**Hand-over after the visit to the thermoshaker maker**

They need an exchangeable heating block that carries one 96-well deep-well plate on their bench shaker, for long heated incubations. Heater, sensor, drive and lid stay in the shaker; the block is passive. Expect 300 a year. It is a mid-priced accessory: cost counts, but after fit and temperature.

**Shaker (fixed)**
- Platform at 25 to 100 °C, 58 W heater; 250 to 1,400 rpm on a circular orbit 2 mm in diameter, for up to 96 hours.
- Four M4 threads, 6 mm deep, on a 133 × 101 mm pattern. The block's underside must be flat within 0.05 mm.
- Room for the block: 170 × 135 mm. The lid needs the plate's top no more than 55 mm above the platform. Block mass: 0.85 kg at most.

**Plate (fixed, one make)**
- Polypropylene, 200 g filled, 41.8 mm high. Flange 127.76 × 85.48 mm, 2.41 mm high.
- Skirt at the foot: 124.4 × 82.2 mm outside, 1 mm wall, leaning in 0.5°. Corner H12 is cut by 7 mm.
- Wells at 9 mm pitch, 7.5 mm outside, 0.55 mm wall, hemispherical bottoms 1.3 mm above the foot.
- 1 mm ribs join the wells along every row and column. They end 12.8 mm above the foot, but 3.4 mm in columns 2, 5, 8, 11 and rows 3, 6.

**What users want**
- With the block at temperature, a 1 ml sample makes 90% of its change within 6 minutes.
- The plate goes on and comes off with a straight push or pull of 25 N at most, by hand or gripper, with no catch to work. At least 30 mm of the long sides' height stays free.
- It fits one way round only, and neither rattles nor creeps up.
- The block is fixed without tools, and nothing comes loose from it when it is off the shaker.
- It is cleaned with mild detergent and 70% ethanol.

**Design reasoning**

## What heat, shaking and growth ask

- **Side load.** At 1,400 rpm on a 1 mm radius, acceleration is 146.6² × 0.001 = 21.5 m/s². The 0.2 kg plate pushes sideways with 4.3 N. Block and plate together, 0.95 kg, pull on the platform with about 20 N.
- **Growth.** Polypropylene outgrows aluminium by about 0.9% from 25 to 100 °C. The corner wells, 58.7 mm from the middle, move 0.53 mm.
- **Heat.** Air gap and well wall are the slow part, so metal must stand close to the wells over most of their depth.

## Metal round ribbed wells

| Choice | Taken | Alternative | Why the alternative loses |
|---|---|---|---|
| Heat path | Core 34 mm high with deep pockets | Shallow cradle under the well bottoms | 88 mm² of facing metal gives about 15 min to 90%, even at a 0.15 mm gap |
| Build | Base and core in one | Core screwed to a base | A 0.05 mm air gap over 118 × 77 mm costs 11 K at 58 W |
| Metal | Aluminium | Copper | About 2.4 kg against 0.85 kg allowed |
| Pocket pitch | 9.04 mm, graded diameters | 9.00 mm, one diameter | Corner wells need a 0.56 mm gap, and then about 6.5 min |
| Holding down | Spring clips on the end walls | Hooks over the flange | Each hook must be opened by hand |

The ribs would stop a plain core, so 2 mm slots run through every row and column of pockets and leave 13 × 9 posts. Slot floors lie 0.3 mm below the rib ends. Mouths widen to 4 mm to catch the ribs.

The core is 118 × 77 mm and tops out 40 mm above the platform, against a 1 ml liquid level of 40.2 mm. Pockets are 32.5 mm deep, with 7.5 mm of metal beneath. The wells seat first; the flange stays 0.2 mm off the floor.

The base is 153 × 121 × 9 mm. A recess of 131 × 90 mm, 3 mm deep, lets the plate sit 3 mm lower and clears the flange by 1.6 mm at the ends and 2.3 mm at the sides.

Core corner H12 is cut by 6 mm. With the plate turned round, its cut corner would overlap the core's full corner by 1 mm.

## Pockets that allow for growth

A pitch of 9.04 mm splits the growth: the corner wells sit 0.26 mm inward when cold and 0.27 mm outward at 100 °C. Pocket diameters follow the distance from the middle:

- 24 pockets of 7.8 mm, which locate the plate sideways;
- 44 of 8.0 mm;
- 28 of 8.2 mm.

Radial gaps are 0.15, 0.25 and 0.35 mm. Each pocket's bottom has the well's own 3.75 mm radius round a small flat as wide as the play, so a well slides and doesn't climb.

For an outer well, 0.35 mm of air (0.028 W/mK) and 0.55 mm of wall (0.2 W/mK) pass about 66 W/m²K over 560 mm². The time constant is 4.2 / (66 × 0.00056) = 114 s, which gives 4.4 min to 90%. That holds while the block keeps its temperature. From 25 to 100 °C, a full plate's samples need 96 × 4.2 × 67.5 = 27 kJ for 90%; in 6 min the heater gives 58 × 360 = 21 kJ and the block, cooling by 7.5 K, about 5 kJ. The plate's own 104 g of plastic takes up to 104 × 1.9 × 67.5 = 13 kJ more.

## Two leaf clips

One clip stands at each end, which leaves the long sides free. It is a 20 × 0.35 mm strip whose nose presses on the end wall 19.9 mm above its foot.

- **Rate.** With a rigid root, 3EI/L³ = 5.2 N/mm. Give in the foot and first bend brings it to about 3.5 N/mm.
- **Preload.** The strip is formed 8° further at the knee and 4° at the nose than it stands in use. It stays bent by 1.4 mm and presses with 5 N.
- **Peak.** The flange spreads it to about 3.3 mm, or 11.6 N. With friction on the way out, the moment is about 245 N mm; across the two screw holes, where 14.6 mm of width is left, that is 820 MPa. A plate pulled off at 100 °C is 0.56 mm longer at each end, which makes it about 960 MPa. The strip needs a spring temper with a yield well above 1,000 MPa. The notch effect of the holes and fatigue from plate changes aren't in this sum and have to be worked out before the temper is chosen.
- **Thickness.** Strip of 0.5 mm would be 2.9 times as stiff, and would take the estimated 17 N pull to about 50 N.

The tip flares 28° outward to catch the flange. The slope below the nose is 32° from upright, so a straight pull spreads the clips again.

Friction at the noses is only about 0.2 × 2 × 5 = 2 N, less than the side load. The core therefore carries the shaking.

## Screws that stay with the block

Each M4 thumb screw has thread only on its last 5.5 mm, below a 3 mm neck. The base's hole is threaded for its top 3 mm and 4.5 mm wide for the 6 mm below. Undone, the screw's thread draws up into the wide part and hangs under the base's thread.

A disc spring under each head goes flat at about 250 N, for 0.2 × 250 × 4 = 200 N mm of finger torque. Its 0.2 mm of travel keeps the force when the joint settles by a hundredth. Four screws at friction 0.15 hold 150 N against the 20 N of shaking.

## Making 300 a year

| Piece | No. | Material | Process | What it asks of the shape |
|---|---|---|---|---|
| Block | 1 | Aluminium 6061-T6 | Milled, slit, tumbled, black anodised | See below |
| Clip | 2 | Stainless spring steel 301 | Laser-cut, formed, tumbled, blackened | One thickness; bends of 4 thicknesses or more |
| Thumb screw | 4 | Stainless 303 | Turned, knurled, blackened | Round profile; chamfered thread ends |
| Disc spring, DIN 2093 A 8 | 4 | Stainless spring steel 301 | Bought | – |
| Clip screw, ISO 7380 M2.5 × 6 | 4 | Stainless 304 | Bought | – |

At this volume a casting tool has little to spread its cost over, and the pockets would need machining anyway.

The trench round the core is 6.5 mm wide, for a 6 mm cutter. Slots up to 30.7 mm deep are too slender for a 2 mm end mill, so they are sawn. Their lowest floors lie 0.3 mm above the base's top, so the saw runs out over the rim. The underside is cut last to keep it flat. The clip threads are tapped from below, because the core stands 11.5 mm from their axes and blocks the chuck above.

## Assembly

1. Check the anodised block's flatness, pockets and threads.
2. Screw a clip to each end, square to the edge, with threadlocker.
3. Lay a disc spring on each corner hole and turn a thumb screw through the base's thread until it runs free.
4. Push a plate on, check that it lies level, and measure the pull.

## Check against the brief

| Target | Verdict |
|---|---|
| 170 × 135 mm | Met: 153 × 121 mm |
| Plate top at 55 mm | Met: 48.0 mm |
| 0.85 kg | Met: 0.745 kg |
| M4 threads, 6 mm deep | Met: screws enter 4.9 mm |
| Underside flat to 0.05 mm | To be tested on each block |
| 90% in 6 min | Missed by a full plate from 25 to 100 °C; to be tested with less, 4.4 min worked out |
| 25 N on and off | To be tested; about 16 N on and 17 N off estimated, 20 N off at 100 °C |
| No catch to work | Met |
| 30 mm of long side free | Met: 33.6 mm above the screw heads |
| One way round | To be tested: the 1 mm overlap must resist a hard push on a soft skirt |
| No rattle or creep over 96 h | Rattle missed: 4.3 N of side load against 2 N of friction; creep to be tested |
| No tools, nothing loose | Met; a thumb screw comes out only if it is drawn up and turned back through the base's thread |
| 25 to 100 °C, detergent, ethanol | Met by the materials; bleach and alkali attack the anodising |
| Mid price | Not costed; about two thirds of the block's stock becomes chips |

Misses to settle:

- **Play.** Near 60 °C the plate has about ±0.13 mm of side play, and the clips don't press across its width. Springs on the core must press the skirt to one side, both lengthwise and across, and sit so low that a rising skirt leaves them before the flange meets the clips' slopes; their force has to be worked out.
- **Heating time.** The heater is fixed, so I ask the buyer: may a full plate take longer than 6 min on large steps?

Weak spots, of which I accept only the last:

- **Hot fit.** At 100 °C the tightest middle wells keep only about 0.01 mm, so moulding tolerance may make some touch and add to the pull. This stays open: the plate maker must give the wells' tolerance, and the pockets must be widened to suit, not only those of 7.8 mm, as the tightest wells in the 8.0 mm ones keep only about 0.02 mm.
- **Hold-down.** The clips hold by friction. The flange rises about 15 mm before their slopes catch it. This stays open until a 96 h run with the side springs fitted; if the plate climbs, the clips' knees must sit lower, to catch the flange sooner, and the strip must be thinner, as a shorter clip is stiffer; pull and stress then have to be worked out again.
- **One make of plate.** Other ribs or wells may not fit.

The model that follows doesn't have the core's side springs yet, and I won't release it without them, nor before the clips' temper is chosen, the weak spots left open are closed and the buyer has answered on heating time.

design.py (build123d, millimetres) builds the pieces and their assembly, and ends with product, the parts list, where each made piece names the folder of its shop programs. Its other words: bodies: what moves as one, the first standing still; joins: how the copies of a body hold; joints: a tree, each at 0 in the pose drawn; loose: taken away before the rest moves; flexible: thin and springy; stops: copies that meet at the end of a range; order: each copy with the way it comes from, and how far; show: about six seconds of the product at work; stands: false if it is held, hung or bolted down; mounted: what a wall, door or bench holds; comes_out: pulls right out; prop: only held or worked on; hosted: borne by the machine named in part_of; bends: pressed aside as the other moves; part_of: the larger machine; carries: the load of its use; yearly: how many are made in a year; spec: the ratings, loads, sizes and flows of such a product.

FILE: design.py
"""Exchangeable thermoshaker block for one 96-well deep-well plate."""
from math import cos, hypot, pi, radians, sin, sqrt, tan

from build123d import *


# Deep-well plate: footprint to ANSI/SLAS 1, flange to SLAS 3, wells to SLAS 4
PITCH, COLUMNS, ROWS = 9, 12, 8
FLANGE_L, FLANGE_W, FLANGE_H, FLANGE_R = 127.76, 85.48, 2.41, 3.18
PLATE_H, SKIRT_L, SKIRT_W, SKIRT_R, SKIRT_DRAFT = 41.8, 124.4, 82.2, 2, 0.5
CUT_CORNER = 7                                  # at well H12
SKIRT_WALL, DECK_T = 1, 2
FIELD_L, FIELD_W, FIELD_R, FIELD_DEPTH, DECK_EDGE = 109, 73, 1.5, 0.4, 0.6
RIM_D, RIM_H, MOUTH_D, MOUTH_DEPTH = 8.3, 0.5, 7.5, 1.8
WELL_D, WELL_BORE, WELL_LIFT = 7.5, 6.4, 1.3    # 1,250 microlitres to the brim, round bottom
RIB_T, RIB_END, LONG_RIB_END = 1, 12.8, 3.4     # their ends, above the plate's base; they run on between the wells
LONG_COLUMNS, LONG_ROWS = (2, 5, 8, 11), (3, 6)

# Block
BASE_L, BASE_W, BASE_T, BASE_R, EDGE = 153, 121, 9, 6, 0.4
RECESS_L, RECESS_W, RECESS_R, RECESS_DEPTH = 131, 90, 3.5, 3    # clears the ANSI/SLAS 1 flange; the core locates the plate
CORE_L, CORE_W, CORE_R, CORE_TOP = 118, 77, 2, 40   # made to this one make of plate, as is each block of the range
KEY_CORNER = 6                                  # takes the plate one way round only
# The plate outgrows the block by 0.9% from 25 to 100 C. The middle pockets locate it; the outer ones give it room.
POCKET_PITCH = 9.04                             # the ANSI/SLAS 4 pitch of 9 with half that growth
POCKET_SIZES = ((25, 7.8), (44, 8), (60, 8.2))  # out to this distance from the middle: diameter
SLOT_W, SLOT_PLAY = 2, 0.3                      # for the plate's ribs, with play under their ends
LEAD_IN, SLOT_LEAD_IN = 0.5, 1                  # on the core and its pockets; on the slots
FLOAT = 0.2                                     # the wells seat before the flange
FIX_X, FIX_Y = 133, 101                         # the shaker platform's hole pattern
FIX_HOLE, FIX_DEPTH = 4.5, 6                    # from below; M4 thread above it keeps the screw captive

# Clip, with its origin under the foot between the screws and +x toward the plate
CLIP_T, CLIP_W, CLIP_H = 0.35, 20, 33
FOOT_L, FOOT_R, TIP_CHAMFER = 5, 3, 2
LEG_X, KNEE_Z = 4.5, 12
KNEE_ANGLE, FLARE_ANGLE, NOSE_R = 32, 28, 5     # the slope lets the flange out under 20 N; the flare catches it 2 aside
BEND_R = 4 * CLIP_T                             # spring strip takes no tighter bend
CLIP_X, CLIP_SCREW_PITCH, CLIP_HOLE = 70.5, 12, 2.7
CLIP_BITE, KNEE_FREE, NOSE_FREE = 0.2, 8, 4     # preload 1.4, 5 N: mm into the wall, degrees more at knee and nose

# Button head screw ISO 7380 M2.5 x 6
SCREW_D, SCREW_PITCH, SCREW_L = 2.5, 0.45, 6
BUTTON_D, BUTTON_H, BUTTON_TOP, SOCKET_AF = 4.7, 1.4, 2.2, 1.5

# Disc spring DIN 2093 A 8 under each thumb screw, pressed flat by 250 N
SPRING_D, SPRING_T = 8, 0.4
SPRING_BORE, SPRING_FREE = 4.2, 0.6             # its bore and its free height

# Thumb screw
HEAD_D, HEAD_H, HEAD_R, HEAD_EDGE = 8, 5, 0.7, 0.3
COLLAR_D, COLLAR_H = 6.8, 0.5
KNURL_TEETH, KNURL_ANGLE, KNURL_DEPTH = 24, 30, 0.25
THREAD_D, THREAD_PITCH, ENGAGED = 4, 0.7, 4.9   # M4, seven turns in the host
THREAD_L, NECK_D = 5.5, 3                       # the neck turns freely in the block's thread

FLOOR_Z = BASE_T - RECESS_DEPTH
PLATE_Z = FLOOR_Z + FLOAT
POCKET_Z = PLATE_Z + WELL_LIFT
TOP = BASE_T + ENGAGED                          # the base's top, over the tips of the thumb screws
SHANK_L = TOP + SPRING_T
NECK_L, NECK_EDGE = SHANK_L - THREAD_L, (THREAD_D - NECK_D) / 2
COLUMN_X = [(i - (COLUMNS - 1) / 2) * PITCH for i in range(COLUMNS)]
ROW_Y = [((ROWS - 1) / 2 - i) * PITCH for i in range(ROWS)]
COLUMN_RIBS = [(x, LONG_RIB_END if i in LONG_COLUMNS else RIB_END) for i, x in enumerate(COLUMN_X, 1)]
ROW_RIBS = [(y, LONG_RIB_END if i in LONG_ROWS else RIB_END) for i, y in enumerate(ROW_Y, 1)]
COLUMN_SLOTS = [(x * POCKET_PITCH / PITCH, PLATE_Z + end - SLOT_PLAY) for x, end in COLUMN_RIBS]
ROW_SLOTS = [(y * POCKET_PITCH / PITCH, PLATE_Z + end - SLOT_PLAY) for y, end in ROW_RIBS]
POCKETS = [(x, y, next(d for reach, d in POCKET_SIZES if hypot(x, y) < reach)) for y, _ in ROW_SLOTS for x, _ in COLUMN_SLOTS]
FIXINGS = [(i * FIX_X / 2, j * FIX_Y / 2) for i, j in ((-1, -1), (1, -1), (1, 1), (-1, 1))]
CLIP_SCREWS = [(i * CLIP_X, j * CLIP_SCREW_PITCH / 2) for i in (-1, 1) for j in (-1, 1)]
ON_FLOOR = (Align.CENTER, Align.CENTER, Align.MIN)

# The clip's centre line: foot, leg, slope and flare, and between them three bends (angle, inside radius)
knee, flare = radians(KNEE_ANGLE), radians(FLARE_ANGLE)
bend_mid, nose_mid = BEND_R + CLIP_T / 2, NOSE_R + CLIP_T / 2
knee_back = bend_mid * tan(knee / 2)
WALL_X = SKIRT_L / 2 - (CLIP_H / 2 + RECESS_DEPTH) * tan(radians(SKIRT_DRAFT))
NOSE_OUT = CLIP_X - LEG_X - WALL_X + CLIP_BITE - CLIP_T / 2
slope = (NOSE_OUT - nose_mid * (1 - cos(knee))) / sin(knee)
NOSE_Z = KNEE_Z + slope * cos(knee) + nose_mid * sin(knee)
CLIP_STRAIGHTS = [FOOT_L + LEG_X - bend_mid, KNEE_Z - CLIP_T / 2 - bend_mid - knee_back,
                  slope - knee_back, (CLIP_H - NOSE_Z - nose_mid * sin(flare)) / cos(flare)]
CLIP_BENDS = [(90, BEND_R), (-KNEE_ANGLE, BEND_R), (KNEE_ANGLE + FLARE_ANGLE, NOSE_R)]


def keyed_outline(length, width, radius, cut):
    """A rounded rectangle with the corner at well H12 cut off."""
    with BuildSketch() as outline:
        Rectangle(length, width)
        chamfer(outline.vertices().group_by(Axis.X)[-1].sort_by(Axis.Y)[0], cut)
        fillet(outline.vertices(), radius)
    return outline.sketch


def pocket(diameter):
    """Its bottom has the well's own radius round a flat as wide as the play, so that a well slides on it and never climbs."""
    r, ball = diameter / 2, WELL_D / 2
    with BuildPart() as hollow:
        with BuildSketch(Plane.XZ):
            with BuildLine():
                bottom = RadiusArc((r - ball, POCKET_Z), (r, POCKET_Z + ball), -ball)
                Polyline(bottom @ 1, (r, CORE_TOP - LEAD_IN), (r + LEAD_IN, CORE_TOP),
                         (0, CORE_TOP), (0, POCKET_Z), bottom @ 0)
            make_face()
        revolve()
    return hollow.part


def make_block():
    with BuildPart() as block:
        with BuildSketch():
            RectangleRounded(BASE_L, BASE_W, BASE_R)
        extrude(amount=BASE_T)
        chamfer(block.edges().filter_by(Plane.XY), EDGE)
        with BuildSketch(Plane.XY.offset(FLOOR_Z)):
            RectangleRounded(RECESS_L, RECESS_W, RECESS_R)
        extrude(amount=RECESS_DEPTH, mode=Mode.SUBTRACT)
        # Core, with a lead-in for the plate's skirt
        with BuildSketch(Plane.XY.offset(FLOOR_Z)):
            add(keyed_outline(CORE_L, CORE_W, CORE_R, KEY_CORNER))
        extrude(amount=CORE_TOP - FLOOR_Z)
        chamfer(block.edges().group_by(Axis.Z)[-1], LEAD_IN)
        # Rib slots, which leave 13 x 9 posts
        with Locations([(x, 0, z) for x, z in COLUMN_SLOTS]):
            Box(SLOT_W, RECESS_W, CORE_TOP, align=ON_FLOOR, mode=Mode.SUBTRACT)
        with Locations([(0, y, z) for y, z in ROW_SLOTS]):
            Box(RECESS_L, SLOT_W, CORE_TOP, align=ON_FLOOR, mode=Mode.SUBTRACT)
        vee = (SLOT_W + 2 * SLOT_LEAD_IN) / sqrt(2)
        with Locations([(x, 0, CORE_TOP) for x, _ in COLUMN_SLOTS]):
            Box(vee, RECESS_W, vee, rotation=(0, 45, 0), mode=Mode.SUBTRACT)
        with Locations([(0, y, CORE_TOP) for y, _ in ROW_SLOTS]):
            Box(RECESS_L, vee, vee, rotation=(45, 0, 0), mode=Mode.SUBTRACT)
        for _, size in POCKET_SIZES:
            hollow = pocket(size)
            with Locations([(x, y) for x, y, d in POCKETS if d == size]):
                add(hollow, mode=Mode.SUBTRACT)
        with Locations(Plane.XY.rotated((180, 0, 0))), Locations(FIXINGS):
            CounterBoreHole(THREAD_D / 2, FIX_HOLE / 2, FIX_DEPTH)
        with Locations([(x, y, BASE_T) for x, y in CLIP_SCREWS]):
            Hole(SCREW_D / 2)  # chamfered on top; tapped through from below, where the core leaves the chuck room
    return block.part


def make_clip():
    with BuildPart() as clip:
        with BuildSketch(Plane.XZ):
            with BuildLine():
                run = Line((-FOOT_L, CLIP_T / 2), (CLIP_STRAIGHTS[0] - FOOT_L, CLIP_T / 2))
                for (angle, radius), length in zip(CLIP_BENDS, CLIP_STRAIGHTS[1:]):
                    bend = JernArc(run @ 1, run % 1, radius + CLIP_T / 2, angle)
                    run = Line(bend @ 1, bend @ 1 + (bend % 1) * length)
            trace(line_width=CLIP_T)
        extrude(amount=CLIP_W / 2, both=True)
        corners = clip.edges().filter_by(lambda e: abs(e.length - CLIP_T) < 1e-4).sort_by(Axis.Z)
        chamfer(corners[-2:], TIP_CHAMFER)
        fillet(clip.edges().filter_by(Axis.Z).group_by(Axis.X)[0], FOOT_R)
        with GridLocations(0, CLIP_SCREW_PITCH, 1, 2):
            Cylinder(CLIP_HOLE / 2, CLIP_T, align=ON_FLOOR, mode=Mode.SUBTRACT)
    return clip.part


def make_thumb_screw():
    """The origin is the middle of the collar's bearing face."""
    head, shank, neck = HEAD_D / 2, THREAD_D / 2, NECK_D / 2
    with BuildPart() as screw:
        with BuildSketch(Plane.XZ) as profile:
            # The cone under the collar centres the disc spring
            Polygon((0, -SHANK_L), (neck, -SHANK_L), (shank, NECK_EDGE - SHANK_L), (shank, -NECK_L - NECK_EDGE),
                    (neck, -NECK_L), (neck, -NECK_EDGE), (shank, 0), (COLLAR_D / 2, 0), (COLLAR_D / 2, COLLAR_H),
                    (head - HEAD_EDGE, COLLAR_H), (head, COLLAR_H + HEAD_EDGE), (head, HEAD_H), (0, HEAD_H), align=None)
            fillet(profile.vertices().group_by(Axis.X)[-1].sort_by(Axis.Y)[-1], HEAD_R)
        revolve()
        # Diamond knurl, rolled on the lathe; drawn as vee grooves of both hands
        start, rise = COLLAR_H / 2, HEAD_H
        for hand in (1, -1):
            with BuildPart(mode=Mode.PRIVATE) as groove:
                with BuildLine():
                    Helix(2 * pi * head / tan(radians(KNURL_ANGLE)), rise, head, (0, 0, start), lefthand=hand < 0)
                with BuildSketch(Plane.XY.offset(start)):
                    with Locations((head, 0)):
                        RegularPolygon(KNURL_DEPTH, 4)
                sweep(is_frenet=True)
            with PolarLocations(0, KNURL_TEETH):
                add(groove.part, mode=Mode.SUBTRACT)
    return screw.part


def make_disc_spring():
    with BuildPart() as spring:
        with BuildSketch():
            Circle(SPRING_D / 2)
            Circle(SPRING_BORE / 2, mode=Mode.SUBTRACT)
        extrude(amount=SPRING_T)
    return spring.part


def make_clip_screw():
    with BuildPart() as screw:
        with BuildSketch(Plane.XZ):
            with BuildLine():
                rim, crown = (BUTTON_D / 2, BUTTON_H / 6), (BUTTON_TOP / 2, BUTTON_H)
                Polyline(crown, (0, BUTTON_H), (0, -SCREW_L), (SCREW_D / 2, -SCREW_L), (SCREW_D / 2, 0),
                         (BUTTON_D / 2, 0), rim)
                RadiusArc(rim, crown, -BUTTON_D / 2)
            make_face()
        revolve()
        with BuildSketch(Plane.XY.offset(BUTTON_H)):
            RegularPolygon(SOCKET_AF / 2, 6, major_radius=False)
        extrude(amount=-0.7 * BUTTON_H, mode=Mode.SUBTRACT)
    return screw.part


def make_plate():
    """The bought consumable; wells and ribs are drawn without their draft."""
    deck = PLATE_H - RIM_H
    field = deck - FIELD_DEPTH
    centre = WELL_LIFT + WELL_D / 2
    with BuildPart(mode=Mode.PRIVATE) as well:
        with Locations((0, 0, centre)):
            Sphere(WELL_D / 2)
            Cylinder(WELL_D / 2, field - centre, align=ON_FLOOR)
        with Locations((0, 0, field)):
            Cylinder(RIM_D / 2, PLATE_H - field, align=ON_FLOOR)
    with BuildPart(mode=Mode.PRIVATE) as bore:
        r = WELL_BORE / 2
        with BuildSketch(Plane.XZ):
            with BuildLine():
                RadiusArc((0, centre - r), (r, centre), -r)
                Polyline((r, centre), (r, PLATE_H - MOUTH_DEPTH), (MOUTH_D / 2, PLATE_H), (0, PLATE_H), (0, centre - r))
            make_face()
        revolve()
    with BuildPart() as plate:
        with BuildSketch():
            RectangleRounded(FLANGE_L, FLANGE_W, FLANGE_R)
        extrude(amount=FLANGE_H)
        with BuildSketch():
            add(keyed_outline(SKIRT_L, SKIRT_W, SKIRT_R, CUT_CORNER))
        extrude(amount=deck, taper=SKIRT_DRAFT)
        chamfer(plate.edges().group_by(Axis.Z)[-1], DECK_EDGE)
        with BuildSketch(Plane.XY.offset(field)):
            RectangleRounded(FIELD_L, FIELD_W, FIELD_R)
        extrude(amount=FIELD_DEPTH, mode=Mode.SUBTRACT)
        # The open underside, less the ribs
        with BuildPart(mode=Mode.SUBTRACT):
            with BuildSketch():
                add(keyed_outline(SKIRT_L, SKIRT_W, SKIRT_R, CUT_CORNER))
                offset(amount=-SKIRT_WALL)
            extrude(amount=deck - DECK_T, taper=SKIRT_DRAFT)
            with Locations([(x, 0, end) for x, end in COLUMN_RIBS]):
                Box(RIB_T, SKIRT_W, PLATE_H, align=ON_FLOOR, mode=Mode.SUBTRACT)
            with Locations([(0, y, end) for y, end in ROW_RIBS]):
                Box(SKIRT_L, RIB_T, PLATE_H, align=ON_FLOOR, mode=Mode.SUBTRACT)
        with GridLocations(PITCH, PITCH, COLUMNS, ROWS):
            add(well.part)
            add(bore.part, mode=Mode.SUBTRACT)
    return plate.part


if __name__ == "__main__":
    clip, clip_screw, disc_spring, thumb_screw = make_clip(), make_clip_screw(), make_disc_spring(), make_thumb_screw()
    assembly = Compound(children=[
        Location((0, 0, ENGAGED)) * make_block(),  # Block-1
        Location((-CLIP_X, 0, TOP)) * clip,  # Clip-1
        Location((CLIP_X, 0, TOP), (0, 0, 180)) * clip,  # Clip-2
        *[Location((x, y, TOP + CLIP_T)) * clip_screw for x, y in CLIP_SCREWS],  # Clip screw
        *[Location((x, y, TOP)) * disc_spring for x, y in FIXINGS],  # Disc spring
        *[Location((x, y, TOP + SPRING_T)) * thumb_screw for x, y in FIXINGS],  # Thumb screw
        Location((0, 0, ENGAGED + PLATE_Z)) * make_plate(),  # Deep-well plate-1
    ])

LIFT = 40
UNDONE = 360 * ENGAGED / THREAD_PITCH
SNUG = round(360 * (SPRING_FREE - SPRING_T) / THREAD_PITCH)  # the collar meets the disc spring
PLATE = "Deep-well plate-1"
CLIPS_ON_PLATE = [["Clip-1", PLATE], ["Clip-2", PLATE]]
AT_PLATE = {"joint": "plate", "grip": PLATE, "at": [0, -SKIRT_W / 2, TOP + 0.7 * PLATE_H], "hold": "Block-1",
            "by": CLIPS_ON_PLATE, "source": "worked"}
AT_SCREW = {"joint": "screw 1", "grip": "Thumb screw-1", "at": [*FIXINGS[0], TOP + SPRING_T + HEAD_H], "hold": "Block-1",
            "by": [["Thumb screw-1", "Disc spring-1"], "thread friction in the platform"], "source": "usual finger torque, estimated"}
NUMBERS = range(1, len(FIXINGS) + 1)

product = {
    "name": "Heating block for a 96-well deep-well plate",
    "yearly": 300,
    "part_of": "thermoshaker",
    "stands": False,
    "mounted": ["Block-1"],
    "pieces": {
        "Block": {"folder": "block", "material": "aluminium 6061-T6", "finish": "#2b2c2e anodised"},
        "Clip": {"folder": "clip", "material": "stainless spring steel 301", "finish": "blackened steel", "flexible": True},
        "Thumb screw": {"folder": "thumb_screw", "material": "stainless steel 303", "finish": "blackened steel",
                        "threads": [{"male": True, "d": THREAD_D, "pitch": THREAD_PITCH,
                                     "from": [0, 0, -NECK_L], "to": [0, 0, -SHANK_L]}]},
        "Disc spring": {"bought": "disc spring DIN 2093 A 8 x 4.2 x 0.4", "material": "stainless spring steel 301",
                        "finish": "blackened steel"},
        "Clip screw": {"bought": "ISO7380 M2.5x6", "material": "stainless steel 304", "finish": "blackened steel"},
        "Deep-well plate": {"bought": "deep-well plate 96 x 1.2 ml, round wells", "material": "PP medical",
                            "finish": "translucent white plastic", "prop": True},
    },
    "bodies": {"block": ["Block-1"], "plate": [PLATE], **{f"screw {n}": [f"Thumb screw-{n}"] for n in NUMBERS}},
    "joins": [[f"Clip screw-{n}", "Block-1", "glue"] for n in NUMBERS],  # a dry patch of threadlocker
    "joints": [
        {"name": "plate", "type": "slide", "on": "block", "moves": "plate", "at": [0, 0, TOP], "axis": [0, 0, 1],
         "range": [0, LIFT], "loose": True},
        # The threads run in the shaker's platform, which the block is clamped to; listed on the block
        *[{"name": f"screw {n}", "type": "screw", "on": "block", "moves": f"screw {n}", "at": [x, y, ENGAGED / 2],
           "axis": [0, 0, 1], "pitch": THREAD_PITCH, "range": [0, UNDONE], "hosted": True, "comes_out": True}
          for n, (x, y) in zip(NUMBERS, FIXINGS)],
    ],
    "stops": [{"joint": "plate", "at": 0, "between": [PLATE, "Block-1"]},
              *[{"joint": f"screw {n}", "at": 0, "between": [f"Thumb screw-{n}", f"Disc spring-{n}"]} for n in NUMBERS]],
    "bends": CLIPS_ON_PLATE,  # the flange, or a finger on the tip, bends each clip 1.9 further outward; no joint
    "order": [
        {"put": ["Block-1"]},
        {"put": ["Clip-1", "Clip-2"], "from": [0, 0, 1], "travel": 40},
        {"put": [f"Clip screw-{n}" for n in NUMBERS], "from": [0, 0, 1], "travel": 40},
        {"put": [f"Disc spring-{n}" for n in NUMBERS], "from": [0, 0, 1], "travel": 20},
        {"put": [f"Thumb screw-{n}" for n in NUMBERS], "from": [0, 0, 1], "travel": 20},
        {"put": [PLATE], "from": [0, 0, 1], "travel": LIFT},
    ],
    "show": [
        {"move": {"plate": LIFT}, "seconds": 1.5},
        {"move": {f"screw {n}": UNDONE for n in NUMBERS}, "seconds": 1.5},
        {"move": {f"screw {n}": 0 for n in NUMBERS}, "seconds": 1.5},
        {"move": {"plate": 0}, "seconds": 1.5},
    ],
    "carries": [{"on": [PLATE], "newtons": 30}],
    "spec": {
        "size": [BASE_L, BASE_W, TOP + CLIP_H],
        "grams": 745,  # size and mass without the plate
        "mates": [[PLATE, "SBS plate"], [PLATE, "wells 96"], ["Block-1", "pitch 9"], ["Thumb screw-1", "M4"]],
        "wetted": [PLATE], "meets": ["water", "ethanol"], "range_c": [25, 100],
        "rpm": 1400,  # the shaker's 2 mm orbit; nothing spins
        "loads": [{"on": PLATE, "newtons": 4.3, "way": [0, 1, 0], "at": [0, 0, TOP + PLATE_H / 2]}],
        "acts": [
            {"act": "lift", "mate": "bench", "grip": "Block-1", "at": [0, -BASE_W / 2, TOP - BASE_T / 2],
             "by": ["weight"], "curve": [[0, 8], [50, 8]], "source": "worked"},
            {"act": "tighten a thumb screw", "from": UNDONE, "to": 0, **AT_SCREW, "curve": [[UNDONE, 3], [SNUG, 5], [0, 200]]},
            {"act": "plate in nest", "from": LIFT, "to": 0, **AT_PLATE,
             "curve": [[LIFT, -0.8], [31, -0.8], [27.5, 7], [25.5, 16], [23, 5], [20, 4], [17.5, -7], [15, 1.3], [0, 1.2]]},
            {"act": "pull the plate out", "from": 0, "to": LIFT, **AT_PLATE,
             "curve": [[0, 2.8], [15, 3], [17.5, 17], [20, 6], [23, 6], [25.5, -4], [31, 0.8], [LIFT, 0.8]]},
            {"act": "undo a thumb screw", "from": 0, "to": UNDONE, **AT_SCREW, "curve": [[0, 120], [SNUG, 5], [UNDONE, 3]]},
        ],
    },
}
